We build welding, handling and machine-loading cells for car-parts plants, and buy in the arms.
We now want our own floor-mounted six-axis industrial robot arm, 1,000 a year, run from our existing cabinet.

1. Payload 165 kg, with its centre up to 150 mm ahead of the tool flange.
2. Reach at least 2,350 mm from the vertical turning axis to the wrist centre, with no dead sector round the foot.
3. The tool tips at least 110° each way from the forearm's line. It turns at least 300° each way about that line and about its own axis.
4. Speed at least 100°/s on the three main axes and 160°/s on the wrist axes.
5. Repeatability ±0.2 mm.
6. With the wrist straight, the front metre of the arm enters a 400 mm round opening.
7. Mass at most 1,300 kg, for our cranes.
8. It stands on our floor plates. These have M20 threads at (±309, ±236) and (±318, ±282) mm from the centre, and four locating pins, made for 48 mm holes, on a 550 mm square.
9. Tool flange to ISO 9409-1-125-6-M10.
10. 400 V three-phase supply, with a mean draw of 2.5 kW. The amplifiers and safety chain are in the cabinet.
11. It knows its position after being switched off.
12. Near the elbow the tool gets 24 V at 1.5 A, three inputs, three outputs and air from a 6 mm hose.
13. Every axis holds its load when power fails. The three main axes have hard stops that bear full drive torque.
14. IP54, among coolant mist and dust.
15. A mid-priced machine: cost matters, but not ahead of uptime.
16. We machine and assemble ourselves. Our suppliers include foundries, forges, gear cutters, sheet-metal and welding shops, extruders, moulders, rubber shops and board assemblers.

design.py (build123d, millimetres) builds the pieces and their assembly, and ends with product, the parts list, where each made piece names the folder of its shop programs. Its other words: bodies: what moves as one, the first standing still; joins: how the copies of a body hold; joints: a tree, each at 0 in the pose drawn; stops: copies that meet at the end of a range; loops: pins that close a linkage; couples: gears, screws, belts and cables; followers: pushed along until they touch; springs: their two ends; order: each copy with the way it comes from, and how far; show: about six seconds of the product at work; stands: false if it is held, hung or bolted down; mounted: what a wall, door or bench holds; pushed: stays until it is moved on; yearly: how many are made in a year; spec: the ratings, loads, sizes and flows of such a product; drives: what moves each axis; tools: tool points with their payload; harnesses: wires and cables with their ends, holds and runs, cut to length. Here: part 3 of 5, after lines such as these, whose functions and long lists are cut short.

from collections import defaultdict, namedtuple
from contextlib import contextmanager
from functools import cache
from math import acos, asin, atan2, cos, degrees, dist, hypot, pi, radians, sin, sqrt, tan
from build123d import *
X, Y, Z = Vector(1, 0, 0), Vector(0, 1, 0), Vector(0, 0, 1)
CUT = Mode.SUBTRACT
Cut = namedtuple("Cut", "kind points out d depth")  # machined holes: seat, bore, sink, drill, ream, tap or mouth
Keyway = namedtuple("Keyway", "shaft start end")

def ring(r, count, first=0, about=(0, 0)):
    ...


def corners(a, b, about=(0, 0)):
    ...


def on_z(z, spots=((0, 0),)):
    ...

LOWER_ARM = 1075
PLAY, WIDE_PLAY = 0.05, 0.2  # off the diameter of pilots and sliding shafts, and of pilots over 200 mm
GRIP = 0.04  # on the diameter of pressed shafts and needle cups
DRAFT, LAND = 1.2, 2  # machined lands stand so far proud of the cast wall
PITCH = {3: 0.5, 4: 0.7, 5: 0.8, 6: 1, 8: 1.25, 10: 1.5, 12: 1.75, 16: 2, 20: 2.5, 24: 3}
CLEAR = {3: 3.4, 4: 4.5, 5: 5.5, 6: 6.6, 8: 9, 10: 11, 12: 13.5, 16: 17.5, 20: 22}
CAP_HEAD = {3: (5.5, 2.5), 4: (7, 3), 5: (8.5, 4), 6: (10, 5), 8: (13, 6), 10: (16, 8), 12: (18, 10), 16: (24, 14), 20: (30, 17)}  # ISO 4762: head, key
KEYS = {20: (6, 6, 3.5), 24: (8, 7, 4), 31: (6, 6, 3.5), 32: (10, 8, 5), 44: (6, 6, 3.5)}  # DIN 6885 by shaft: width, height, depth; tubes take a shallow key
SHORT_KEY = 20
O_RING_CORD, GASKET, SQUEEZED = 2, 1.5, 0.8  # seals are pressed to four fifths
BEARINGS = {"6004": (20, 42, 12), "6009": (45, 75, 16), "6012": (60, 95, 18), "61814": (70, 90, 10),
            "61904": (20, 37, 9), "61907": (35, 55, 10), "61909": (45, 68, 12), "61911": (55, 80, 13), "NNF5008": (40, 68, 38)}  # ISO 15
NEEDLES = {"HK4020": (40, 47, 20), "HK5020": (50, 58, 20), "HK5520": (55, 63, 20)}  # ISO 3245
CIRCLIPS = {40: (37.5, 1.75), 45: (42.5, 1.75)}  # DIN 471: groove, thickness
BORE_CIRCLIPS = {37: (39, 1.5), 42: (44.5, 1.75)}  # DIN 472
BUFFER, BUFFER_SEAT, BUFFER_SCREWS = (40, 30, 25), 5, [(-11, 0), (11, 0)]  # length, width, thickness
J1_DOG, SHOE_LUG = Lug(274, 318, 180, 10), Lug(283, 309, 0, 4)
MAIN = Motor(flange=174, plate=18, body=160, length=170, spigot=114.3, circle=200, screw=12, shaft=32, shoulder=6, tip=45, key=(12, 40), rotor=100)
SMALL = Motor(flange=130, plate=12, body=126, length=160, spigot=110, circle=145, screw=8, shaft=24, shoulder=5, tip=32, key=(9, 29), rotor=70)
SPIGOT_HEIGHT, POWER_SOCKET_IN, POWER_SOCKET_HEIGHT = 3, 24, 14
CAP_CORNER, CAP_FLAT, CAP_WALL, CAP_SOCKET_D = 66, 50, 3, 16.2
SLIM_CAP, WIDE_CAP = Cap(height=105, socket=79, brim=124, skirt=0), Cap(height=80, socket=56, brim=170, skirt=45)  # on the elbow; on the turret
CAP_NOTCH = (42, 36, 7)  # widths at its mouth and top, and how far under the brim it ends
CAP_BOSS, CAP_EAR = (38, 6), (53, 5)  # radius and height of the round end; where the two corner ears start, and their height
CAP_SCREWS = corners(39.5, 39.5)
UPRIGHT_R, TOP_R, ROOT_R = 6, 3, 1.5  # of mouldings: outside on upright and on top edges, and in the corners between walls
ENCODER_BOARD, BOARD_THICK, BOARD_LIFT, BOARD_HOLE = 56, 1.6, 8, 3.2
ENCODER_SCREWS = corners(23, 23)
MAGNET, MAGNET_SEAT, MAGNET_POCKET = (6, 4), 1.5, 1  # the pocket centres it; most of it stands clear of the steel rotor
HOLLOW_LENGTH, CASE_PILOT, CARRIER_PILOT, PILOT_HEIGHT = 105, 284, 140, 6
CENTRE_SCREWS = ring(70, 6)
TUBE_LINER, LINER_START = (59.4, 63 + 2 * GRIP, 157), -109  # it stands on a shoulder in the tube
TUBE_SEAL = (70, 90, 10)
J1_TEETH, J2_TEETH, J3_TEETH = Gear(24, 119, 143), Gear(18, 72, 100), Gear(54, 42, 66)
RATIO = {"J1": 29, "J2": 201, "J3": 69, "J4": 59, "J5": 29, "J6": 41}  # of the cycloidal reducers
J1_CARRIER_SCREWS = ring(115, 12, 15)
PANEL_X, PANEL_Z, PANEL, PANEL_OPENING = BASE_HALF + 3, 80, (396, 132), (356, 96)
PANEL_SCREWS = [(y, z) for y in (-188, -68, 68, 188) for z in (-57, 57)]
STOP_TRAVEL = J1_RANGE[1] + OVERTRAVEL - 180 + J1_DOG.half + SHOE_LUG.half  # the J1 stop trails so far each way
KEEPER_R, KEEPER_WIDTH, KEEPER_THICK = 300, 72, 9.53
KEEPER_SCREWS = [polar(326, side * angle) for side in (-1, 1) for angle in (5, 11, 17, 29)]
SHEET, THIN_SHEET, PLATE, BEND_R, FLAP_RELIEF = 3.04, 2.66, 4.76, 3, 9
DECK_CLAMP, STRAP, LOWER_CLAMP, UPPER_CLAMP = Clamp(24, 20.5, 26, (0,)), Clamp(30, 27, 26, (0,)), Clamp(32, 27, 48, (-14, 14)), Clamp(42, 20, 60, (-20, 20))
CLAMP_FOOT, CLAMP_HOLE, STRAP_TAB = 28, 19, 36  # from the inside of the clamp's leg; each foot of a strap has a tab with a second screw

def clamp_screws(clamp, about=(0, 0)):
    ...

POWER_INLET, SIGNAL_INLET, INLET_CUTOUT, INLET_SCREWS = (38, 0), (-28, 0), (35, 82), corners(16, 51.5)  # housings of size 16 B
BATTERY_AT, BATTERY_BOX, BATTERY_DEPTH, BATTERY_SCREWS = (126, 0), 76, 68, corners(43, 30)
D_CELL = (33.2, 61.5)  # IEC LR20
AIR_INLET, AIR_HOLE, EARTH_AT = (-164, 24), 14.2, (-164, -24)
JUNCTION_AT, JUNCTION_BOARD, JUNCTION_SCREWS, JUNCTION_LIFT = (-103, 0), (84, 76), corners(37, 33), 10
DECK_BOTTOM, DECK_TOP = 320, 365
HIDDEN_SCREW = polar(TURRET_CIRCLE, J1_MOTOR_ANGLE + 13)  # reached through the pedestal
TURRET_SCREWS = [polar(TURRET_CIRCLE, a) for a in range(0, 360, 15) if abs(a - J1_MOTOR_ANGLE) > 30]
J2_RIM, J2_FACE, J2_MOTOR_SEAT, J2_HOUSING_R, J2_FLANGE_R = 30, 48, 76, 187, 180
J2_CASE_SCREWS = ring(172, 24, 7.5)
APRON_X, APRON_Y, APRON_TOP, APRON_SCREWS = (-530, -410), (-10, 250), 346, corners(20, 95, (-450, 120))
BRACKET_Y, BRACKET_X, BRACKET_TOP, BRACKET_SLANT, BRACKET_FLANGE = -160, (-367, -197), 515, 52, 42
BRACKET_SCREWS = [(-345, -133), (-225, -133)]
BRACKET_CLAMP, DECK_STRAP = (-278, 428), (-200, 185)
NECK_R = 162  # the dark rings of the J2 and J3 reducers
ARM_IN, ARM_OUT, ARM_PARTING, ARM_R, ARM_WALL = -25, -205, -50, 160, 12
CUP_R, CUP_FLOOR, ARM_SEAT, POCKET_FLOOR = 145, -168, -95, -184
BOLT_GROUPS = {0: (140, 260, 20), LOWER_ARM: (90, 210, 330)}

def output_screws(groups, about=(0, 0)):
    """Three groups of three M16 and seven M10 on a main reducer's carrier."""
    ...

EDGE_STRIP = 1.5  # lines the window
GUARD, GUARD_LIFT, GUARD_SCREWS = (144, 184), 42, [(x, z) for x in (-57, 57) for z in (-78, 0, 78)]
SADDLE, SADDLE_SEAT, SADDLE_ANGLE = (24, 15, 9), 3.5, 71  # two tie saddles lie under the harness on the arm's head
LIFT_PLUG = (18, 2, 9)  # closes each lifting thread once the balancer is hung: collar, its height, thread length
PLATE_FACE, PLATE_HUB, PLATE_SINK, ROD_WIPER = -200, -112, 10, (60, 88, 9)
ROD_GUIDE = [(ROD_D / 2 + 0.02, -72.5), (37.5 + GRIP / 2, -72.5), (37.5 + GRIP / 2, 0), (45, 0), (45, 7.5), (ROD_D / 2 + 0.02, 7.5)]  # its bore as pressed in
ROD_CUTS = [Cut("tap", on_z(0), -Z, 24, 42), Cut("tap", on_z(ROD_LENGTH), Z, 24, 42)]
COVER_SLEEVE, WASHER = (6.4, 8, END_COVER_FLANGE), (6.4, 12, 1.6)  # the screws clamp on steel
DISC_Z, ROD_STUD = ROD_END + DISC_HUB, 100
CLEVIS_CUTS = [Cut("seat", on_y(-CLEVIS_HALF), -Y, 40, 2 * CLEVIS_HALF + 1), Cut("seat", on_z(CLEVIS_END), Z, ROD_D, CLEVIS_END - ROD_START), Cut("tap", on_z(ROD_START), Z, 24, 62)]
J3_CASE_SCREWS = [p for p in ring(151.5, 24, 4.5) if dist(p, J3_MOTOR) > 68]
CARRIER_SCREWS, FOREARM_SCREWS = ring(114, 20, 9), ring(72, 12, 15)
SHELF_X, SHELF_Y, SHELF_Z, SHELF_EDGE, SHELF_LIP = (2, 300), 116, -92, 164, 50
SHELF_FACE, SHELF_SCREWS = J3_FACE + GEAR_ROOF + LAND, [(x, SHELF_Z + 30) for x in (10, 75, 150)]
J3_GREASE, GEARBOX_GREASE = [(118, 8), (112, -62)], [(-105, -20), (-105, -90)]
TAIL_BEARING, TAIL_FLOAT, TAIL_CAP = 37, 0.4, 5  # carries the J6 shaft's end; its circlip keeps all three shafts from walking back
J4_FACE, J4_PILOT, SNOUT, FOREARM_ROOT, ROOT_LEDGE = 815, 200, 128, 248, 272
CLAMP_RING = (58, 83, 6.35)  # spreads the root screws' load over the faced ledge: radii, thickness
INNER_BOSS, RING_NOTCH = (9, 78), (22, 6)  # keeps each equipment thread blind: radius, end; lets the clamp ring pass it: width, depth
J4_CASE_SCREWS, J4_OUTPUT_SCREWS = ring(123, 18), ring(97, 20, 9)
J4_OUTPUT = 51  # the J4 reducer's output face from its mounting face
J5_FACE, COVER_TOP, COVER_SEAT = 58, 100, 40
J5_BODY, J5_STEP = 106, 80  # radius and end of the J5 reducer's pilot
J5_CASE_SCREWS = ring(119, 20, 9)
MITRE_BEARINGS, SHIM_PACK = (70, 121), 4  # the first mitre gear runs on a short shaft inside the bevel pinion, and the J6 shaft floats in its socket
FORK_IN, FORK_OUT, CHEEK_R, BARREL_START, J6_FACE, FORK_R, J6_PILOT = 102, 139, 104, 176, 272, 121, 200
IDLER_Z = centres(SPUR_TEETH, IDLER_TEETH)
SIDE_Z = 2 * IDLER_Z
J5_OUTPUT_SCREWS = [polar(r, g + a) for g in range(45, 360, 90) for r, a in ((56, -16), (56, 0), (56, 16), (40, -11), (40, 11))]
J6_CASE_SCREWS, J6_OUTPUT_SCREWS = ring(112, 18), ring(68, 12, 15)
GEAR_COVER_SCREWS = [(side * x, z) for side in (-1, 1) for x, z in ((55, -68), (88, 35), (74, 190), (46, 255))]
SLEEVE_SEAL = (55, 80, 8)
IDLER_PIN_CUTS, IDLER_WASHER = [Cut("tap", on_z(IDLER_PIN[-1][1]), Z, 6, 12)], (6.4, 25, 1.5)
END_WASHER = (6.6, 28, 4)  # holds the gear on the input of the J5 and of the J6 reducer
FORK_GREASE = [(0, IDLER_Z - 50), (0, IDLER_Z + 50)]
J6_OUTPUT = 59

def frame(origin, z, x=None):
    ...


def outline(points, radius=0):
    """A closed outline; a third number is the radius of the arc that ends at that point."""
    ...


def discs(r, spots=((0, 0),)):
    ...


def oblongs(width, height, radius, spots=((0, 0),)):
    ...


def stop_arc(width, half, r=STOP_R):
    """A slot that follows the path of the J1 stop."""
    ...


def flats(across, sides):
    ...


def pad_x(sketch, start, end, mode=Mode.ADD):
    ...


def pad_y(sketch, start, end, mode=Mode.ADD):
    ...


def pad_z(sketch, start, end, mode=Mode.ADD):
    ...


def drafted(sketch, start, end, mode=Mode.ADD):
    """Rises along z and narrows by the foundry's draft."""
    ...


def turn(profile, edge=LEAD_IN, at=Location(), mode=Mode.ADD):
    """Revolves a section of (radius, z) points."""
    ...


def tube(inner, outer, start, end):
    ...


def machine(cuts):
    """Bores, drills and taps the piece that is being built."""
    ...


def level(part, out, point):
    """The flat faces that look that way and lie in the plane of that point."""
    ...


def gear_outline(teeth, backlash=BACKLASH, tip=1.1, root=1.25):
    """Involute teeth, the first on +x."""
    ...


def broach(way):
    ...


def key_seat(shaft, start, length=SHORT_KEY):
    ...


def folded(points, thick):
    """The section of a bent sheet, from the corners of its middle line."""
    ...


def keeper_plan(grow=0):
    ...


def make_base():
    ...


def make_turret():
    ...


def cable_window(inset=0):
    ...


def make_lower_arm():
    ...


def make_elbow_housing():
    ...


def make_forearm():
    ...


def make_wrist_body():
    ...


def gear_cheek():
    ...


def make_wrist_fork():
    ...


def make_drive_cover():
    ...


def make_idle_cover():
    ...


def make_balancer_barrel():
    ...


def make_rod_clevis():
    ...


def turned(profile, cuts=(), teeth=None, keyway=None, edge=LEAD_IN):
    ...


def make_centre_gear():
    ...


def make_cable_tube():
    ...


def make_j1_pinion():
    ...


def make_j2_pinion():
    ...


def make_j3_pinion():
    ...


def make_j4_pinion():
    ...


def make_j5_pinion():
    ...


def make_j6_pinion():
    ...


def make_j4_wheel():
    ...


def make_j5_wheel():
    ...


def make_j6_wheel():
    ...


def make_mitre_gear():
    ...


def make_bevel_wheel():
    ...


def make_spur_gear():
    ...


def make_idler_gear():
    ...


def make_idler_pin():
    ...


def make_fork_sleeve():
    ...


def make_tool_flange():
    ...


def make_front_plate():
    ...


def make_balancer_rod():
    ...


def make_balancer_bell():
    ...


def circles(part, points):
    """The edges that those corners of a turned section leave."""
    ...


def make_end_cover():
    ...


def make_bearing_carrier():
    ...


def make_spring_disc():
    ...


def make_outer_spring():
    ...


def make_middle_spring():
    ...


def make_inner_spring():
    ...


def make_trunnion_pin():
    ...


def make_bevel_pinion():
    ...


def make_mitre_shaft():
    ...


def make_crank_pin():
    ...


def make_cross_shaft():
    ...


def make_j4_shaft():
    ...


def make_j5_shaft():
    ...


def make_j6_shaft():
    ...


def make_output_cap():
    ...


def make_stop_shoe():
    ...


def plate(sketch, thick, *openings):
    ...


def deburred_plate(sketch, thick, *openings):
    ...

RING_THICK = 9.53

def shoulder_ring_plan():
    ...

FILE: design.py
def make_shoulder_ring():
    return deburred_plate(shoulder_ring_plan(), RING_THICK, discs(CLEAR[10] / 2, J2_CASE_SCREWS))


def slotted_keeper_plan():
    return keeper_plan() - stop_arc(SHOE_LUG.outer - SHOE_LUG.inner + 2, SHOE_LUG.half + STOP_TRAVEL)


def make_stop_keeper():
    return deburred_plate(slotted_keeper_plan(), KEEPER_THICK, discs(CLEAR[8] / 2, KEEPER_SCREWS))


def make_clamp_ring():
    inner, outer, thick = CLAMP_RING
    return plate(discs(outer), thick, discs(inner), discs(CLEAR[12] / 2, FOREARM_SCREWS), oblongs(2 * RING_NOTCH[1], RING_NOTCH[0], 4, [(outer, 0)]))


GUARD_LINE = [(side * (GUARD[0] - SHEET) / 2, z) for side, z in ((-1, 3 - GUARD_LIFT), (-1, SHEET / 2), (1, SHEET / 2), (1, 3 - GUARD_LIFT))]
APRON_LINE = [(APRON_X[0] + SHEET / 2, APRON_TOP), (APRON_X[0] + SHEET / 2, DECK_BOTTOM - SHEET / 2), (APRON_X[1], DECK_BOTTOM - SHEET / 2)]


def make_guard_plate():
    with BuildPart() as part:
        pad_y(folded(GUARD_LINE, SHEET), -GUARD[1] / 2, GUARD[1] / 2)
        pad_z(discs(CLEAR[6] / 2, GUARD_SCREWS), 0, SHEET, CUT)
    return part.part


def make_shoulder_apron():
    with BuildPart() as part:
        pad_y(folded(APRON_LINE, SHEET), *APRON_Y)
        pad_z(discs(CLEAR[6] / 2, APRON_SCREWS), DECK_BOTTOM - SHEET, DECK_BOTTOM, CUT)
    return part.part


def make_gear_cover_gasket():
    return plate(gear_cheek(), GASKET, discs(CLEAR[6] / 2, GEAR_COVER_SCREWS), discs(90, [(0, IDLER_Z)]), discs(20, [(0, 0), (0, SIDE_Z)]))


def make_cap_gasket():
    return plate(flats(SLIM_CAP.brim + 3, 8), GASKET, discs(CLEAR[4] / 2, CAP_SCREWS), discs(45))


def make_gear_cover():
    return deburred_plate(gear_cheek(), PLATE, discs(CLEAR[6] / 2, GEAR_COVER_SCREWS), discs(3, FORK_GREASE))


def shifted(spots, by):
    return [(a + by[0], b + by[1]) for a, b in spots]


PANEL_THREADS = [*shifted(INLET_SCREWS, POWER_INLET), *shifted(INLET_SCREWS, SIGNAL_INLET), *shifted(BATTERY_SCREWS, BATTERY_AT)]  # M4

def make_connector_panel():
    return deburred_plate(oblongs(*PANEL, 8), PLATE, discs(CLEAR[6] / 2, [*PANEL_SCREWS, EARTH_AT]), oblongs(*INLET_CUTOUT, 2, [POWER_INLET, SIGNAL_INLET]),
                          oblongs(BATTERY_BOX + 1, BATTERY_BOX + 1, 4, [BATTERY_AT]), discs(2, PANEL_THREADS), discs(AIR_HOLE / 2, [AIR_INLET]),
                          discs(CLEAR[3] / 2, shifted(JUNCTION_SCREWS, JUNCTION_AT)))


def make_panel_gasket():
    return plate(oblongs(*PANEL, 8), GASKET, discs(CLEAR[6] / 2, PANEL_SCREWS), oblongs(*PANEL_OPENING, 8))


def clamp_line(clamp):
    leg, end, low, high = (clamp.width + THIN_SHEET) / 2, clamp.width / 2 + CLAMP_FOOT, THIN_SHEET / 2, clamp.height + THIN_SHEET / 2
    return [(-end, low), (-leg, low), (-leg, high), (leg, high), (leg, low), (end, low)]


def hat_clamp(clamp):
    with BuildPart() as part:
        pad_y(folded(clamp_line(clamp), THIN_SHEET), -clamp.length / 2, clamp.length / 2)
        if clamp is STRAP:
            half = CLAMP_FOOT - CLAMP_HOLE
            pad_z(oblongs(2 * half, STRAP_TAB + half, 3, [(side * (clamp.width / 2 + CLAMP_HOLE), -side * (STRAP_TAB + half) / 2) for side in (-1, 1)]), 0, THIN_SHEET)
        pad_z(discs(CLEAR[6] / 2 + 0.2, clamp_screws(clamp)), 0, THIN_SHEET, CUT)
    return part.part


def make_deck_clamp():
    return hat_clamp(DECK_CLAMP)


def make_cable_strap():
    return hat_clamp(STRAP)


def make_lower_clamp():
    return hat_clamp(LOWER_CLAMP)


def make_upper_clamp():
    return hat_clamp(UPPER_CLAMP)


BRACKET_LINE = [(BRACKET_Y + BRACKET_FLANGE, DECK_TOP + SHEET / 2), (BRACKET_Y + SHEET / 2, DECK_TOP + SHEET / 2),
                (BRACKET_Y + SHEET / 2, BRACKET_TOP - SHEET / 2), (BRACKET_Y + BRACKET_FLANGE, BRACKET_TOP - SHEET / 2)]
BRACKET_END, BRACKET_KNEE = BRACKET_X[0] - BEND_R - SHEET / 2, DECK_TOP + 50
BRACKET_FLAP = [(BRACKET_X[1], BRACKET_Y + SHEET / 2), (BRACKET_END, BRACKET_Y + SHEET / 2), (BRACKET_END, BRACKET_Y + BRACKET_FLANGE)]


def make_cable_bracket():
    front, rear = BRACKET_X
    with BuildPart() as part:
        pad_x(folded(BRACKET_LINE, SHEET), front, rear)
        pad_z(folded(BRACKET_FLAP, SHEET), DECK_TOP + FLAP_RELIEF, BRACKET_KNEE)
        pad_y(outline([(front, BRACKET_KNEE), (front + BRACKET_SLANT, BRACKET_TOP - 20), (front + BRACKET_SLANT, BRACKET_TOP), (front, BRACKET_TOP)]), BRACKET_Y, 0, CUT)
        pad_y(discs(CLEAR[6] / 2, [(BRACKET_CLAMP[0] - b, BRACKET_CLAMP[1] + a) for a, b in clamp_screws(STRAP)]), BRACKET_Y, BRACKET_Y + SHEET, CUT)
        pad_z(discs(CLEAR[6] / 2, BRACKET_SCREWS), DECK_TOP, DECK_TOP + SHEET, CUT)
    return part.part


SHELF_END = SHELF_X[1]
SHELF_LINE = [(SHELF_FACE + SHEET / 2, SHELF_Z + SHELF_LIP), (SHELF_FACE + SHEET / 2, SHELF_Z + SHEET / 2), (SHELF_EDGE, SHELF_Z + SHEET / 2)]
SHELF_FLAP = [(SHELF_X[0], SHELF_Z + SHEET / 2), (SHELF_END - SHEET / 2, SHELF_Z + SHEET / 2), (SHELF_END - SHEET / 2, SHELF_Z + SHELF_LIP)]
TOOL_SOCKET, TOOL_AIR = (SHELF_Y - 32, SHELF_Z + 30), (SHELF_Y - 2, SHELF_Z + 30)
SHELF_TIES = [(125, SHELF_Y - 20), (125, SHELF_Y + 20)]


def make_elbow_bracket():
    with BuildPart() as part:
        pad_x(folded(SHELF_LINE, SHEET), SHELF_X[0], SHELF_END - SHEET - BEND_R)
        pad_y(folded(SHELF_FLAP, SHEET), SHELF_FACE + FLAP_RELIEF, SHELF_EDGE)
        pad_y(discs(CLEAR[6] / 2, SHELF_SCREWS) + discs(7, J3_GREASE[1:]), SHELF_FACE, SHELF_FACE + SHEET, CUT)
        pad_x(discs(CAP_SOCKET_D / 2, [TOOL_SOCKET]), SHELF_END - SHEET, SHELF_END, CUT)
        pad_x(discs(AIR_HOLE / 2, [TOOL_AIR]), SHELF_END - SHEET, SHELF_END, CUT)
        pad_z(oblongs(10, 4, 2, [(x, y + side * 9) for x, y in SHELF_TIES for side in (-1, 1)]), SHELF_Z, SHELF_Z + SHEET, CUT)
    return part.part


def cap_plan(inset=0):
    corner, flat = CAP_CORNER - inset * sqrt(2), CAP_FLAT - inset
    return outline([(flat, corner - flat), (0, corner), (-corner, 0), (0, -corner), (flat, flat - corner)])


def moulded_block(sketch, start, end, upright, top):
    """A drafted block with those radii on its upright and its top edges."""
    with BuildPart() as part:
        drafted(sketch, start, end)
        if upright:
            fillet(part.edges() - part.faces().filter_by(Plane.XY).edges(), upright)
        fillet(part.faces().sort_by(Axis.Z)[-1].edges(), top)
    return part.part


def cap_skin(cap):
    tower, brim = moulded_block(cap_plan(), 0, cap.height, UPRIGHT_R, TOP_R), CAP_WALL + 1
    with BuildPart() as part:
        add(moulded_block(flats(WIDE_CAP.brim, 8), -cap.skirt, brim, UPRIGHT_R, TOP_R))
        add(tower)
        add(moulded_block(discs(CAP_BOSS[0]), cap.height, cap.height + CAP_BOSS[1], 0, TOP_R))
        fillet([edge for z in (brim, cap.height) for face in level(part.part, Z, Z * z) for edge in face.inner_wires()[0].edges()], ROOT_R)
        if not cap.skirt:  # the slim cap's brim is cut back to its motor
            drafted(flats(cap.brim, 8), 0, 2 * cap.height, Mode.INTERSECT)
            add(tower)
        for side in (-1, 1):
            drafted(outline([(-5, side * CAP_EAR[0]), (5, side * CAP_EAR[0]), (0, side * (CAP_EAR[0] + 5))], 0.6), cap.height - 1, cap.height + CAP_EAR[1])
    return part.part


def cap_room(cap):
    ceiling = cap.height - CAP_WALL
    with BuildPart() as part:
        add(moulded_block(cap_plan(CAP_WALL), 0, ceiling, UPRIGHT_R - CAP_WALL, ROOT_R))
        add(moulded_block(discs(CAP_BOSS[0] - CAP_WALL), ceiling, ceiling + CAP_BOSS[1], 0, ROOT_R))
        fillet(circles(part, [(CAP_BOSS[0] - CAP_WALL, ceiling)]), TOP_R)
    return part.part


def cap_socket(cap):
    return frame((CAP_FLAT - cap.socket * tan(radians(DRAFT)), 0, cap.socket), X + Z * tan(radians(DRAFT)), Y)


def cap_notch(cap):
    mouth, top, under = CAP_NOTCH
    return outline([(-mouth / 2, -cap.skirt - 5), (mouth / 2, -cap.skirt - 5), (top / 2, -under), (-top / 2, -under)], 3)


def encoder_cap(cap):
    with BuildPart() as part:
        add(cap_skin(cap))
        add(cap_room(cap), mode=CUT)
        if cap.skirt:  # it laps over the motor's brake end, and is notched for the power socket
            add(moulded_block(flats(cap.brim - 2 * CAP_WALL, 8), -cap.skirt, 0, UPRIGHT_R - CAP_WALL, ROOT_R), mode=CUT)
            pad_x(cap_notch(cap), 0, cap.brim, CUT)
        pad_z(discs(CLEAR[4] / 2, CAP_SCREWS), 0, CAP_WALL + 1, CUT)
        pad_x(discs(CAP_SOCKET_D / 2, [(0, cap.socket)]), CAP_FLAT / 2, CAP_FLAT, CUT)
    return part.part


def make_encoder_cap():
    return encoder_cap(SLIM_CAP)


def make_wide_cap():
    return encoder_cap(WIDE_CAP)


def make_encoder_board():
    return plate(oblongs(ENCODER_BOARD, ENCODER_BOARD, 0), BOARD_THICK, discs(BOARD_HOLE / 2, ENCODER_SCREWS))


def make_junction_board():
    return plate(oblongs(*JUNCTION_BOARD, 0), BOARD_THICK, discs(BOARD_HOLE / 2, JUNCTION_SCREWS))


# ================================================================ bought units
def motor_cuts(motor):
    return [Cut("drill", on_z(0, ring(motor.circle / 2, 4, 45)), Z, CLEAR[motor.screw], motor.plate),
            Cut("tap", on_z(-motor.length, CAP_SCREWS), -Z, 4, 10), Cut("tap", on_z(-motor.length - BOARD_LIFT, ENCODER_SCREWS), -Z, 3, 8)]


def rotor_cuts(motor):
    return [Cut("tap", on_z(motor.tip), Z, 8, 18)]


def rotor_section(motor, gap=0):
    """Rear journal, brake disc, magnet drum and front journal."""
    rear, journal, drum, run = -motor.length, motor.shaft / 2 + 4 + gap / 20, motor.rotor / 2 + gap, gap / 10
    return [(journal, rear + 4 - run), (journal, rear + 22 - run), (drum, rear + 22 - run), (drum, rear + 28 + run), (journal, rear + 28 + run),
            (journal, rear + 55 - gap), (drum, rear + 55 - gap), (drum, -25 + gap), (journal, -25 + gap), (journal, motor.shoulder)]


def make_motor_stator(motor):
    rear = -motor.length
    with BuildPart() as part:
        pad_z(oblongs(motor.flange, motor.flange, 14), -motor.plate, 0)
        pad_z(flats(motor.body, 8), rear, -motor.plate)
        turn(tube(0, (motor.spigot - PLAY) / 2, -1, SPIGOT_HEIGHT))
        pad_z(discs(3.5, ENCODER_SCREWS), rear - BOARD_LIFT, rear)
        pad_x(oblongs(32, 32, 3, [(0, rear + POWER_SOCKET_IN)]), motor.body / 2, motor.body / 2 + 2)
        pad_x(discs(11.5, [(0, rear + POWER_SOCKET_IN)]), motor.body / 2, motor.body / 2 + POWER_SOCKET_HEIGHT)  # M23 socket
        turn([(0, rear), (6, rear), (6, rear + 3.9), *rotor_section(motor, 1), (0, motor.shoulder)], 0, mode=CUT)
        turn(o_ring_groove(MOTOR_O_RING, -1), 0, mode=CUT)
        machine(motor_cuts(motor))
    return part.part


def make_motor_rotor(motor):
    rear = -motor.length
    tail = rear - MAGNET_SEAT - MAGNET_POCKET
    with BuildPart() as part:
        turn([(0, tail), (5, tail), (5, rear + 4), *rotor_section(motor), (motor.shaft / 2 - PLAY / 4, motor.shoulder), (motor.shaft / 2 - PLAY / 4, motor.tip), (0, motor.tip)])
        pad_z(discs((MAGNET[0] + PLAY) / 2), tail, tail + MAGNET_POCKET, CUT)
        key_seat(motor.shaft, motor.key[0], motor.key[1] - motor.key[0])
        machine(rotor_cuts(motor))
    return part.part


MOTOR_O_RING = 118


def o_ring_groove(bore, side):
    """A face groove at z = 0 that squeezes the cord by a fifth."""
    return tube(bore / 2 - 0.3, bore / 2 + O_RING_CORD + 0.3, *sorted((0, side * SQUEEZED * O_RING_CORD)))


def race(r, start, end, outer=False):
    gap = PLAY * outer
    points = [(r + gap, start - gap), (r + 5 + gap, start - gap), (r + 5 + gap, end + gap), (r + gap, end + gap)]
    return points[::-1] if outer else points


def hollow_carrier(rim):
    foot = -HOLLOW_LENGTH
    return [(35, foot - PILOT_HEIGHT), ((CARRIER_PILOT - PLAY) / 2, foot - PILOT_HEIGHT), ((CARRIER_PILOT - PLAY) / 2, foot), *rim,
            (48 + PLAY, 0), *race(48, -70, -20, True), (48 + PLAY, -90), (35, -90)]


def carrier_threads(z, groups):
    return [Cut("tap", on_z(z, [(a, -b) for a, b in spots]), -Z, size, 26) for size, spots in output_screws(groups).items()]


CASE_SPIGOT = [((CASE_PILOT - PLAY) / 2, 0), ((CASE_PILOT - PLAY) / 2, PILOT_HEIGHT), (136, PILOT_HEIGHT)]
J2_OUTPUT = ARM_SEAT - J2_FACE
J2_SPLINE = (J2_MOTOR_SEAT - J2_FACE - J2_TEETH.end, J2_MOTOR_SEAT - J2_FACE - J2_TEETH.start)
REDUCER_PARTS = {  # section and holes; z = 0 is the case's mounting face
    "J1 reducer case": ([(165 + PLAY, -99), (190, -99), (190, -28), (250, -28), (250, 0), *CASE_SPIGOT, (136, -9), (165 + PLAY, -9), *race(165, -85, -20, True)],
                        [Cut("tap", on_z(0, [*TURRET_SCREWS, HIDDEN_SCREW]), Z, 12, 20)]),
    "J1 reducer carrier": (hollow_carrier([(165, -HOLLOW_LENGTH), *race(165, -85, -20), (165, -10), (135, -10), (135, 0)]),
                           [Cut("sink", on_z(0, J1_CARRIER_SCREWS), Z, 26, 29), Cut("drill", on_z(0, J1_CARRIER_SCREWS), Z, CLEAR[16], HOLLOW_LENGTH)]),
    "J1 reducer input": ([(36, -88), (48, -88), *race(48, -70, -20), (48, 1), (80, 1), (80, 10), (45 - PLAY / 2, 10), (45 - PLAY / 2, 12.5), (36, 12.5)],
                         [Cut("tap", on_z(10, CENTRE_SCREWS), Z, 8, 9)]),
    "J2 reducer case": ([(125 + PLAY, -137), (141, -137), (141, -70), (NECK_R - 2, -70), (NECK_R - 2, J2_RIM - J2_FACE), (J2_FLANGE_R, J2_RIM - J2_FACE), (J2_FLANGE_R, 0), *CASE_SPIGOT,
                         (125 + PLAY, 0), *race(125, -120, -20, True)], [Cut("drill", on_z(0, J2_CASE_SCREWS), Z, CLEAR[10], J2_FACE - J2_RIM)]),
    "J2 reducer carrier": ([(0, J2_OUTPUT - PILOT_HEIGHT), ((CARRIER_PILOT - PLAY) / 2, J2_OUTPUT - PILOT_HEIGHT), ((CARRIER_PILOT - PLAY) / 2, J2_OUTPUT), (125, J2_OUTPUT),
                            *race(125, -120, -20), (125, 0), (34 + PLAY, 0), *race(34, -90, -40, True), (34 + PLAY, -102), (0, -102)], carrier_threads(J2_OUTPUT, BOLT_GROUPS[0])),
    "J2 reducer input": ([(0, -100), (34, -100), *race(34, -90, -40), (34, -34), (25, -34), (25, J2_SPLINE[1]), (10, J2_SPLINE[1]), (10, -84), (0, -84)], []),
    "J3 reducer case": ([(125 + PLAY, -99), (141, -99), (141, -32), (NECK_R, -32), (NECK_R, 0), *CASE_SPIGOT, (125 + PLAY, 0), *race(125, -85, -20, True)],
                        [Cut("sink", on_z(-32, [(a, -b) for a, b in J3_CASE_SCREWS]), -Z, 17, 10), Cut("drill", on_z(0, [(a, -b) for a, b in J3_CASE_SCREWS]), Z, CLEAR[10], 23)]),
    "J3 reducer carrier": (hollow_carrier([(125, -HOLLOW_LENGTH), *race(125, -85, -20), (125, 0)]), carrier_threads(-HOLLOW_LENGTH, BOLT_GROUPS[LOWER_ARM])),
    "J4 reducer case": ([(86 + PLAY, -45), ((J4_PILOT - PLAY) / 2, -45), ((J4_PILOT - PLAY) / 2, 0), (133, 0), (133, 16), (112, 16), (112, 49), (107, 49), (107, 29), (86 + PLAY, 29),
                         *race(86, -35, 20, True)], [Cut("drill", on_z(16, J4_CASE_SCREWS), Z, CLEAR[8], 16)]),
    "J4 reducer carrier": ([(32 + PLAY, -45), (86, -45), *race(86, -35, 20), (86, 30), (106, 30), (106, J4_OUTPUT), (45 - PLAY / 2, J4_OUTPUT), (45 - PLAY / 2, J4_OUTPUT + 5.9),
                            (32 + PLAY, J4_OUTPUT + 5.9), *race(32, -35, 20, True)], [Cut("tap", on_z(J4_OUTPUT, J4_OUTPUT_SCREWS), Z, 8, 15)]),
    "J4 reducer input": ([(22, -55), (32, -55), *race(32, -35, 20), (32, 35), (19.5, 35), (19.5, -14), (22, -14)], []),
    "J5 reducer case": ([(90 + PLAY, -12), (128, -12), (128, 0), (J5_BODY - PLAY / 2, 0), (J5_BODY - PLAY / 2, J5_STEP - J5_FACE), (84.5, J5_STEP - J5_FACE), (84.5, COVER_TOP - J5_FACE),
                         (70 + PLAY, COVER_TOP - J5_FACE), (70 + PLAY, 17), (90 + PLAY, 17), *race(90, -7, 12, True)], [Cut("drill", on_z(0, J5_CASE_SCREWS), Z, CLEAR[8], 12)]),
    "J5 reducer carrier": ([(22 + PLAY, 1), (86, 1), (86, -11), (90, -11), *race(90, -7, 12), (90, 16), (70, 16), (70, FORK_IN - J5_FACE), (28, FORK_IN - J5_FACE), (28, 38), (0, 38), (0, 35),
                            (22 + PLAY, 35), *race(22, 18, 30, True)],
                           [Cut("tap", on_z(FORK_IN - J5_FACE, J5_OUTPUT_SCREWS), Z, 8, 16)]),
    "J5 reducer input": ([(0, -11), (10 - PLAY / 4, -11), (10 - PLAY / 4, 14), (22, 14), *race(22, 18, 30), (22, 34), (0, 34)], [Cut("tap", on_z(-11), -Z, 6, 16)]),
    "J6 reducer case": ([(88, -6), ((J6_PILOT - PLAY) / 2, -6), ((J6_PILOT - PLAY) / 2, 0), (124, 0), (124, 17), (101, 17), (101, 49), (88, 49), *race(88 - PLAY, 2, 42, True)],
                        [Cut("drill", on_z(17, J6_CASE_SCREWS), Z, CLEAR[8], 17)]),
    "J6 reducer carrier": ([(50, -4), (88 - PLAY, -4), *race(88 - PLAY, 2, 42), (88 - PLAY, J6_OUTPUT), (0, J6_OUTPUT), (0, 53), (22 + PLAY, 53), *race(22, 24, 46, True), (22 + PLAY, 19), (50, 19)],
                           [Cut("tap", on_z(J6_OUTPUT, J6_OUTPUT_SCREWS), Z, 8, 17)]),
    "J6 reducer input": ([(0, -6), (10 - PLAY / 4, -6), (10 - PLAY / 4, 18), (22, 18), *race(22, 24, 46), (22, 52), (0, 52)], [Cut("tap", on_z(-6), -Z, 6, 16)]),
}
REDUCER_PARTS["J3 reducer input"] = REDUCER_PARTS["J1 reducer input"]
INPUT_KEYS = {"J5 reducer input": -9, "J6 reducer input": -4}
CASE_O_RINGS = {"J1": (300, -1), "J2": (300, -1), "J3": (285, -1), "J4": (210, 1), "J5": (218, -1), "J6": (205, 1)}  # bore, and the side on which the groove lies


def make_reducer_part(name):
    section, cuts = REDUCER_PARTS[name]
    with BuildPart() as part:
        turn(section, 0)
        machine(cuts)
        if name.endswith("case"):
            turn(o_ring_groove(*CASE_O_RINGS[name[:2]]), 0, mode=CUT)
        if name == "J2 reducer input":
            pad_z(gear_outline(J2_TEETH.teeth, 0, 1.15, 0.5), J2_SPLINE[0] - 1, J2_SPLINE[1], CUT)
        if name == "J4 reducer input":
            broach(Keyway(44, -55, -14))
        if name in INPUT_KEYS:
            key_seat(20, INPUT_KEYS[name])
    return part.part


def make_bearing_ring(size, outer):
    bore, outside, width = BEARINGS[size]
    land, track, gap = (3 * bore + outside) / 8 + 1.5, (bore + outside) / 4 + 1, 0.02 * outer
    path = [(land + gap, 0), (land + gap, width / 4 - gap), (track + gap, width / 4 - gap), (track + gap, 3 * width / 4 + gap), (land + gap, 3 * width / 4 + gap), (land + gap, width)]
    seat = outside / 2 if outer else bore / 2
    return turned([*path, (seat, width), (seat, 0)], edge=0)


def make_bush(bore, outside, width):
    return turned(tube(bore / 2, outside / 2, 0, width), edge=0)


def make_lip_seal(bore, outside, width):
    return turned([(bore / 2, 1), (bore / 2 + 2, 1), (bore / 2 + 3, width - 2), (outside / 2 - 2, width - 2), (outside / 2 - 2, 0), (outside / 2, 0), (outside / 2, width), (bore / 2 + 1, width), (bore / 2, 3)], edge=0)


def make_o_ring(bore):
    with BuildPart() as part:
        Torus((bore + O_RING_CORD) / 2, O_RING_CORD / 2)
    return part.part


def make_screw(size, length):
    head, key = CAP_HEAD[size]
    with BuildPart() as part:
        turn([(0, -length), (size / 2, -length), (size / 2, 0), (head / 2, 0), (head / 2, 0.9 * size), (head / 2 - 0.1 * size, size), (0, size)], 0)
        pad_z(flats(key, 6), 0.45 * size, size, CUT)
    return part.part


def make_set_screw():
    with BuildPart() as part:
        turn([(0, -6), (2.4, -6), (3, -5.4), (3, 0), (0, 0)], 0)
        pad_z(flats(3, 6), -2.3, 0, CUT)
    return part.part


def make_screw_plug():
    collar, height, length = LIFT_PLUG
    with BuildPart() as part:
        turn([(0, -length), (6, -length), (6, 0), (collar / 2, 0), (collar / 2, height), (0, height)], 0)
        pad_z(flats(6, 6), -height, height, CUT)
    return part.part


def make_buffer():
    with BuildPart() as part:
        pad_z(oblongs(*BUFFER[:2], 3), 0, BUFFER[2])
        machine([Cut("sink", on_z(BUFFER[2], BUFFER_SCREWS), Z, 11, BUFFER[2] - BUFFER_SEAT), Cut("drill", on_z(BUFFER_SEAT, BUFFER_SCREWS), Z, CLEAR[6], BUFFER_SEAT)])
    return part.part


def make_bore_circlip(bore):
    groove, thick = BORE_CIRCLIPS[bore]
    return plate(discs(groove / 2), thick, discs(groove / 2 - 4), oblongs(groove / 2, 8, 0, [(groove / 2, 0)]))


def make_edge_strip():
    with BuildPart() as part:
        add(cable_window())
        add(cable_window(EDGE_STRIP), mode=CUT)
        pad_y(discs(ARM_R - 1, [(0, LOWER_ARM)]) - discs(CUP_R - 1, [(0, LOWER_ARM)]), ARM_OUT, ARM_IN, Mode.INTERSECT)
    return part.part


def make_nut(size, across, height):
    return plate(flats(across, 6), height, discs(size / 2))


def make_key(shaft, length):
    width, height, _ = KEYS[shaft]
    with BuildPart() as part:
        pad_x(oblongs(width, length, width, [(0, length / 2)]), 0, height)
    return part.part


def make_circlip(shaft):
    groove, thick = CIRCLIPS[shaft]
    return plate(discs(groove / 2 + 4.5), thick, discs(groove / 2), oblongs(shaft, 6, 0, [(shaft / 2, 0)]))


def make_grease_nipple():
    with BuildPart() as part:
        turn([(0, -4.5), (3, -4.5), (3, 3), (2.2, 6), (3.25, 8), (2, 10.5), (0, 10.5)], 0)
        pad_z(flats(7, 6), 0, 3)
    return part.part


def make_tie_saddle():
    length, width, height = SADDLE
    with BuildPart() as part:
        pad_z(oblongs(length, width, 2), 0, height)
        pad_y(oblongs(5, 2, 0, [(side * length / 3, height / 2) for side in (-1, 1)]), -width, width, CUT)
        machine([Cut("sink", on_z(height), Z, 9, height - SADDLE_SEAT), Cut("drill", on_z(SADDLE_SEAT), Z, CLEAR[5], SADDLE_SEAT)])
    return part.part


def make_bulkhead(thread, inside, bore=0):
    """A round panel socket or air union; z = 0 is the panel's outer face."""
    with BuildPart() as part:
        turn([(0, -inside), (thread / 2, -inside), (thread / 2, 0), (6.5, 0), (6.5, 14), (0, 14)], 0)
        pad_z(flats(thread + 3, 6), 0, 4)
        if bore:
            pad_z(discs(bore / 2), -inside, 14, CUT)
    return part.part


INLET_FLANGE = 5.5  # with its gasket


def make_inlet():
    with BuildPart() as part:
        pad_z(oblongs(43, 113, 4), 0, INLET_FLANGE)
        pad_z(oblongs(42, 93, 5), INLET_FLANGE, 29)
        pad_z(oblongs(34, 84, 2), 14, 29, CUT)
        pad_z(oblongs(INLET_CUTOUT[0] - 1, INLET_CUTOUT[1] - 1, 2), -8, 0)
        pad_z(discs(CLEAR[4] / 2, INLET_SCREWS), 0, INLET_FLANGE, CUT)
    return part.part


CELL_SPOTS, LID_SCREWS = corners(17.5, 17.5), [(0, 33), (0, -33)]
BATTERY_CUTS = [Cut("sink", on_z(4, CELL_SPOTS), Z, 34.2, D_CELL[1]), Cut("drill", on_z(4, BATTERY_SCREWS), Z, CLEAR[4], 4), Cut("tap", on_z(4, LID_SCREWS), Z, 4, 10)]


def make_battery_box():
    with BuildPart() as part:
        pad_z(oblongs(BATTERY_BOX + 20, BATTERY_BOX + 8, 4), 0, 4)
        pad_z(oblongs(BATTERY_BOX, BATTERY_BOX, 4), 4 - BATTERY_DEPTH, 0)
        machine(BATTERY_CUTS)
    return part.part


def make_battery_lid():
    return plate(oblongs(BATTERY_BOX, BATTERY_BOX + 4, 4), 4, discs(CLEAR[4] / 2, LID_SCREWS))


# ================================================================ list of pieces
YELLOW, BLACK, DARK, RED = "#e6d200 paint", "#38383a paint", "#505054 paint", "#d8141a plastic"
IRON, ALUMINIUM, GEAR_STEEL, MILD = "ductile iron", "aluminium A356", "case-hardening steel 16MnCr5", "mild steel S235"  # the aluminium is in temper T6
pieces, makers = {}, {}


def made(name, maker, material, finish="steel", **facts):
    pieces[name] = {"folder": maker.__name__.removeprefix("make_"), "material": material, "finish": finish, **facts}
    makers[name] = (maker,)


def bought(name, sold_as, *maker, **facts):
    pieces[name] = {"bought": sold_as, **facts}
    makers[name] = maker
    return name


def threads(cuts):
    return [{"male": False, "d": cut.d, "pitch": PITCH[cut.d], "from": p, "to": Vector(p) - cut.out * cut.depth} for cut in cuts if cut.kind == "tap" for p in cut.points]


def thread(male, d, pitch, start, end):
    return [{"male": male, "d": d, "pitch": pitch, "from": (0, 0, start), "to": (0, 0, end)}]


made("Base", make_base, "cast iron", BLACK)
made("Turret", make_turret, IRON, YELLOW)
made("Lower arm", make_lower_arm, IRON, YELLOW)
made("Elbow housing", make_elbow_housing, ALUMINIUM, YELLOW)
made("Bearing carrier", make_bearing_carrier, ALUMINIUM, YELLOW)
made("Forearm", make_forearm, ALUMINIUM, YELLOW)
made("Wrist body", make_wrist_body, ALUMINIUM, YELLOW)
made("Wrist drive cover", make_drive_cover, ALUMINIUM, YELLOW)
made("Wrist idle cover", make_idle_cover, ALUMINIUM, YELLOW)
made("Wrist fork", make_wrist_fork, ALUMINIUM, YELLOW)
made("Balancer barrel", make_balancer_barrel, IRON, YELLOW)
made("Balancer front plate", make_front_plate, IRON, YELLOW)
made("Balancer bell", make_balancer_bell, IRON, DARK)
made("Balancer end cover", make_end_cover, "ABS", "black plastic")
made("Outer spring", make_outer_spring, "spring steel", "black paint")
made("Middle spring", make_middle_spring, "spring steel", "black paint")
made("Inner spring", make_inner_spring, "spring steel", "black paint")
made("Balancer rod", make_balancer_rod, "steel C45", "chrome", threads=threads(ROD_CUTS))
made("Spring disc", make_spring_disc, IRON, DARK)
made("Mitre shaft", make_mitre_shaft, "alloy steel 42CrMo4")
made("Rod clevis", make_rod_clevis, IRON, DARK, threads=threads(CLEVIS_CUTS))
made("Crank pin", make_crank_pin, GEAR_STEEL)
made("Trunnion pin", make_trunnion_pin, GEAR_STEEL, "zinc steel")
made("Shoulder ring", make_shoulder_ring, MILD, YELLOW)
made("Cable tube", make_cable_tube, "steel C45")
made("Centre gear", make_centre_gear, GEAR_STEEL)
made("J1 pinion", make_j1_pinion, GEAR_STEEL)
made("J2 pinion", make_j2_pinion, GEAR_STEEL)
made("J3 pinion", make_j3_pinion, GEAR_STEEL)
made("J4 pinion", make_j4_pinion, GEAR_STEEL)
made("J5 pinion", make_j5_pinion, GEAR_STEEL)
made("J6 pinion", make_j6_pinion, GEAR_STEEL)
made("J4 gear", make_j4_wheel, GEAR_STEEL)
made("J5 gear", make_j5_wheel, GEAR_STEEL)
made("J6 gear", make_j6_wheel, GEAR_STEEL)
made("J4 shaft", make_j4_shaft, "alloy steel 42CrMo4")
made("J5 shaft", make_j5_shaft, "alloy steel 42CrMo4")
made("J6 shaft", make_j6_shaft, "alloy steel 42CrMo4")
made("Bevel pinion", make_bevel_pinion, GEAR_STEEL)
made("Bevel gear", make_bevel_wheel, GEAR_STEEL)
made("Mitre gear", make_mitre_gear, GEAR_STEEL)
made("Spur gear", make_spur_gear, GEAR_STEEL)
made("Idler gear", make_idler_gear, GEAR_STEEL)
made("Idler pin", make_idler_pin, "steel C45")
made("Cross shaft", make_cross_shaft, "alloy steel 42CrMo4")
made("Fork sleeve", make_fork_sleeve, "steel C45")
made("Output cap", make_output_cap, "steel C45", "zinc steel")
made("Gear cover", make_gear_cover, MILD, YELLOW)
made("Tool flange", make_tool_flange, "steel C45", DARK)
made("Stop shoe", make_stop_shoe, "steel C45", "blackened steel")
made("Stop keeper", make_stop_keeper, MILD, BLACK)
made("Clamp ring", make_clamp_ring, "steel C45", "blackened steel")
made("Connector panel", make_connector_panel, MILD, BLACK)
made("Cable bracket", make_cable_bracket, MILD, DARK)
made("Elbow bracket", make_elbow_bracket, MILD, DARK)
made("Shoulder apron", make_shoulder_apron, MILD, BLACK)
made("Guard plate", make_guard_plate, MILD, DARK)
made("Deck cable clamp", make_deck_clamp, MILD, DARK)
made("Cable strap", make_cable_strap, MILD, DARK)
made("Lower cable clamp", make_lower_clamp, MILD, DARK)
made("Upper cable clamp", make_upper_clamp, MILD, DARK)
made("Encoder cap", make_encoder_cap, "PBT-GF30", RED)
made("Wide encoder cap", make_wide_cap, "PBT-GF30", RED)
made("Cap gasket", make_cap_gasket, "rubber NBR", "black rubber")
made("Gear cover gasket", make_gear_cover_gasket, "rubber NBR", "black rubber")
made("Encoder board", make_encoder_board, "FR4", "green plastic")
made("Junction board", make_junction_board, "FR4", "green plastic")
made("Panel gasket", make_panel_gasket, "rubber NBR", "black rubber")

MOTOR_NAMES = {MAIN: "Main motor", SMALL: "Wrist motor"}
for motor, sold_as, grams in ((MAIN, "AC servo motor 5.5 kW, 400 V, 35 N m rated at 22.6 A, 95 N m peak, 4000 rpm, with 35 N m brake 90 V", (20500, 8000)),
                              (SMALL, "AC servo motor 2.5 kW, 400 V, 12 N m rated at 7.7 A, 36 N m peak, 4000 rpm, with 12 N m brake 90 V", (9500, 3800))):
    bought(f"{MOTOR_NAMES[motor]} stator", sold_as, make_motor_stator, motor, material="steel", finish="black paint", grams=grams[0], threads=threads(motor_cuts(motor)))
    bought(f"{MOTOR_NAMES[motor]} rotor", sold_as, make_motor_rotor, motor, material="steel", finish="steel", grams=grams[1], threads=threads(rotor_cuts(motor)))
REDUCERS = {"J1": ("hollow ", 4900, (42000, 42000, 3000)), "J2": ("", 5000, (22000, 38000, 1500)), "J3": ("hollow ", 3900, (13000, 26000, 3000)),
            "J4": ("hollow ", 1200, (7000, 12000, 1200)), "J5": ("", 1000, (4700, 5900, 300)), "J6": ("", 700, (3800, 8500, 450))}  # kind, rated N m, grams
for axis, (kind, torque, grams) in REDUCERS.items():
    for member, mass in zip(("case", "carrier", "input"), grams):
        name = f"{axis} reducer {member}"
        bought(name, f"{kind}cycloidal reducer {RATIO[axis]}:1, {torque} N m, sealed, with paired angular contact output bearings", make_reducer_part, name,
               material="steel", finish=DARK if member == "case" else "steel", grams=mass, threads=threads(REDUCER_PARTS[name][1]))
SEALED = ("6009", "6012", "61904", "61909", "HK4020", "NNF5008")  # these close a grease room, or run outside one
ROOMY = ("6012", "61909")  # these sit on gear hubs that a pressed shaft widens, and take the greater clearance C4
for size, (bore, outside, width) in BEARINGS.items():
    kind = "double row full complement cylindrical roller" if size == "NNF5008" else "deep groove ball"
    for outer, member in enumerate(("inner ring", "outer ring")):
        bought(f"Bearing {size} {member}", f"{kind} bearing {size}{'-2RS' * (size in SEALED)}{' C4' * (size in ROOMY)}, {bore} x {outside} x {width}", make_bearing_ring, size, outer, material="steel", finish="steel")
for size, (bore, outside, width) in NEEDLES.items():
    bought(f"Needle bearing {size}", f"drawn cup needle bearing {size}{'-2RS' * (size in SEALED)}, {bore} x {outside} x {width}", make_bush, bore, outside, width, material="steel", finish="steel")
for name, sizes in (("Tube seal", TUBE_SEAL), ("Sleeve seal", SLEEVE_SEAL), ("Rod wiper", ROD_WIPER)):
    bought(name, "lip seal {} x {} x {}, NBR".format(*sizes), make_lip_seal, *sizes, material="rubber NBR", finish="black rubber")
for shaft, (groove, thick) in CIRCLIPS.items():
    bought(f"Circlip {shaft}", f"shaft circlip DIN 471 {shaft} x {thick}, groove {groove} x {thick + 0.1:g}", make_circlip, shaft, material="spring steel", finish="blackened steel", flexible=True)
for bore, (groove, thick) in BORE_CIRCLIPS.items():
    bought(f"Bore circlip {bore}", f"bore circlip DIN 472 {bore} x {thick}, groove {groove} x {thick + 0.1:g}", make_bore_circlip, bore, material="spring steel", finish="blackened steel", flexible=True)
bought("Rod guide", "self-lubricating flanged bush 60 x 75 x 80, bronze with graphite plugs", turned, ROD_GUIDE, material="phosphor bronze", finish="bronze")
bought("Shim pack", f"shim rings DIN 988 20 x 28, stacked to {SHIM_PACK} as the backlash asks", make_bush, 20.1, 28, SHIM_PACK, material="steel", finish="steel")
bought("Sealing cap", f"end cap seal 37 x {TAIL_CAP}, NBR on steel", make_bush, 0, BEARINGS["61904"][1] + GRIP, TAIL_CAP, material="rubber NBR", finish="black rubber")
bought("Tube liner", "PE-HD pipe 63 x 1.8, cut to length and deburred", make_bush, *TUBE_LINER, material="HDPE", finish="white plastic")
bought("Encoder magnet", "disc magnet {} x {}, NdFeB N42SH, magnetised across its diameter".format(*MAGNET), make_bush, 0, *MAGNET, material="magnet NdFeB", finish="chrome")

bought("Set screw", "ISO4026 M6x6", make_set_screw)
bought("Grease plug", "ISO4026 M6x6", make_set_screw)
bought("Barrel plug", "plastic screw plug M12 with a sealing collar", make_screw_plug, material="PA6", finish="yellow plastic", threads=thread(True, 12, PITCH[12], 0, -LIFT_PLUG[2]))
bought("Rod stud", f"ROD M24x{ROD_STUD}", turned, tube(0, 12, -ROD_STUD, 0))
bought("Rod nut", "ISO4032 M24", make_nut, 24, 36, 21.5)
bought("Earth nut", "ISO4032 M6", make_nut, 6, 10, 5.2)
bought("Strap nut", "ISO4032 M6", make_nut, 6, 10, 5.2)
bought("Board nut", "ISO4032 M3", make_nut, 3, 5.5, 2.4)
bought("Board spacer", f"spacer sleeve 3.2 x 6 x {JUNCTION_LIFT}, brass", make_bush, 3.2, 6, JUNCTION_LIFT, material="brass", finish="brass")
bought("Guard spacer", f"spacer sleeve 6.4 x 12 x {GUARD_LIFT}, steel", make_bush, 6.4, 12, GUARD_LIFT, material="steel", finish="blackened steel")
bought("Cover sleeve", "spacer sleeve {} x {} x {}, steel".format(*COVER_SLEEVE), make_bush, *COVER_SLEEVE, material="steel", finish="zinc steel")
bought("Cover washer", "ISO7089 M6", make_bush, *WASHER, finish="blackened steel")
bought("Idler washer", "wide washer {} x {} x {}, steel".format(*IDLER_WASHER), make_bush, *IDLER_WASHER, material="steel", finish="zinc steel")
bought("Shaft end washer", "shaft end washer {} x {} x {}, steel".format(*END_WASHER), make_bush, *END_WASHER, material="steel", finish="zinc steel")
bought("Stop buffer", "polyurethane block buffer {} x {} x {} on a steel plate, 90 Shore A".format(*BUFFER), make_buffer,
       material="rubber", finish="black rubber", grams=70)
bought("Grease nipple", "cone grease nipple M6 with a short thread", make_grease_nipple, material="steel", finish="zinc steel", threads=thread(True, 6, 1, 0, -4.5))
bought("Tie saddle", "screw-on cable tie saddle {} x {} x {} for M5".format(*SADDLE), make_tie_saddle, material="PA6", finish="black plastic")
bought("Edge strip", "rubber edge protector, cut to length", make_edge_strip, material="rubber", finish="black rubber")
bought("Signal socket", "M12 flange plug with solder cups, 8 poles, M16x1.5 panel thread, 30 V, 2 A", make_bulkhead, 16, 9, material="brass", finish="nickel", grams=18, threads=thread(True, 16, 1.5, 0, -9))
bought("Socket nut", "panel nut M16x1.5, brass", make_nut, 16, 19, 3, material="brass", finish="nickel", threads=thread(False, 16, 1.5, 0, 3))
bought("Air union", "push-in bulkhead union for 6 mm hose, M14x1", make_bulkhead, 14, 16, 4, material="brass", finish="nickel", grams=25, threads=thread(True, 14, 1, 0, -16))
bought("Union nut", "panel nut M14x1, brass", make_nut, 14, 17, 4, material="brass", finish="nickel", threads=thread(False, 14, 1, 0, 4))
bought("Power inlet", "heavy-duty connector, bulkhead housing with 40-pin modular insert, 500 V, power contacts of 40 A", make_inlet, material="aluminium", finish="grey paint", grams=190)
bought("Signal inlet", "heavy-duty connector, bulkhead housing with 40-pin insert, coded, 250 V, 10 A", make_inlet, material="aluminium", finish="grey paint", grams=170)
bought("Battery box", "panel battery box 4 x D with screwed lid, seals under flange and lid, IP65, leads, 6 V", make_battery_box, material="ABS", finish="black plastic", grams=130, threads=threads(BATTERY_CUTS))
bought("Battery lid", "lid with contact bridges for a panel battery box 4 x D", make_battery_lid, material="ABS", finish="black plastic", grams=30)
bought("Backup cell", "alkaline cell LR20 (D), 1.5 V", make_bush, 0, *D_CELL, material="steel", finish="black paint", grams=140)

# ================================================================ places, bodies and order of assembly
places, bodies, joins, order = defaultdict(list), defaultdict(list, base=[]), [], []
benches = [order]


def along(place):
    return place.z_axis.direction


def point(place, *at):
    return (place * Pos(*at)).position


def lifted(place, z):
    return place * Pos(0, 0, z)


def step(names, way, travel, *onward):
    way_in = {"path": [way * travel, *onward]} if onward else {"from": way, "travel": travel}
    benches[-1].append({"put": names, **(way_in if any("put" in earlier for earlier in benches[-1]) else {})})


def put(parts, way, travel=60, *onward):
    """One step of the assembly: parts are (piece, body, place); gives the copies' names."""
    names = []
    for name, body, place in parts:
        places[name].append(place)
        names.append(f"{name}-{len(places[name])}")
        bodies[body].append(names[-1])
    step(names, way, travel, *onward)
    return names


def fit(name, body, place, way=Z, travel=60, *onward, **joined):
    copy, = put([(name, body, place)], way, travel, *onward)
    joins.extend([copy, other, how] for how, other in joined.items())
    return copy


@contextmanager
def aside(name, *way_in):
    """What is put inside is built on a bench, and then goes in as one."""
    benches.append([])
    yield
    steps = benches.pop()
    benches[-1].append({"group": name, "steps": steps})
    step(["@" + name], *way_in)


def screws(size, length, body, place, points, out, finish="zinc steel", onward=()):
    # class 12.9, set with a locking compound that also seals threads which break into a grease room; it is not drawn
    name = bought(f"{'Cap' if finish == 'zinc steel' else 'Black cap'} screw M{size}x{length}", f"ISO4762 M{size}x{length}", make_screw, size, length, finish=finish)
    seats = [place * frame(p, out) for p in points]
    return put([(name, body, seat) for seat in seats], along(seats[0]), length + 1, *onward)


def grease_ports(body, place, points, out, kinds=("Grease nipple", "Grease plug")):
    """The inlet and the outlet of a grease room."""
    seats = [place * frame(p, out) for p in points]
    put([(kind, body, seat) for kind, seat in zip(kinds, seats)], along(seats[0]), 8)


def bearing(size, place, way, inner, outer, travel=40):
    """inner, outer: the body of each ring, and the copy on which it is pressed, if any."""
    rings = put([(f"Bearing {size} inner ring", inner[0], place), (f"Bearing {size} outer ring", outer[0], place)], way, travel)
    joins.extend([copy, seat[1], "press"] for copy, seat in zip(rings, (inner, outer)) if len(seat) > 1)


def spacer(body, place, start, end, way):
    name = bought(f"Shaft spacer {end - start}", f"spacer sleeve 20 x 25 x {end - start}, steel", make_bush, 20.1, 25, end - start, material="steel", finish="steel")
    fit(name, body, lifted(place, start), way, 100)


def key(shaft, body, place, start, length=SHORT_KEY):
    width, height, depth = KEYS[shaft]
    name = bought(f"Key {width}x{height}x{length}", f"feather key {width} x {height} x {length} with round ends", make_key, shaft, length, material="steel", finish="steel")
    fit(name, body, place * Pos(shaft / 2 - depth, 0, start), place.x_axis.direction, 8)


def o_ring(bore, side, body, place):
    name = bought(f"O-ring {bore}", f"ORING {bore}x{O_RING_CORD}", make_o_ring, bore)
    fit(name, body, lifted(place, side * SQUEEZED * O_RING_CORD / 2), along(place) * -side, 60)


def reducer(axis, members, way=Z, travel=150):
    """members: the body and place of case, carrier and input."""
    put([(f"{axis} reducer {member}", *where) for member, where in zip(("case", "carrier", "input"), members)], way, travel)
    o_ring(*CASE_O_RINGS[axis], *members[0])


def in_mesh(place, gear, mate, origin, z):
    """The place of a spur gear whose teeth lie in the gaps of the gear at the given place."""
    offset = (place.inverse() * Pos(origin)).position
    line = degrees(atan2(offset.Y, offset.X))
    return frame(origin, z, (place * Rot(0, 0, line + 180 + (180 + line * gear.teeth) / mate.teeth)).x_axis.direction)


def in_bevel_mesh(place, bevel, z):
    offset = (place.inverse() * Pos(place.position + z)).position
    return frame(place.position, z, along(place)) * Rot(0, 0, (180 + degrees(atan2(offset.Y, offset.X)) * bevel.teeth) / bevel.mate)


MOTOR_PLACES, SOCKET_PLACES, CAPS, SOCKETS = {}, {}, {}, {}
PINION_SCREWS = {"J1": (131, 100), "J2": (100, 70), "J3": (56, 25), "J4": (42, 25), "J5": (42, 25), "J6": (42, 25)}  # seat, length
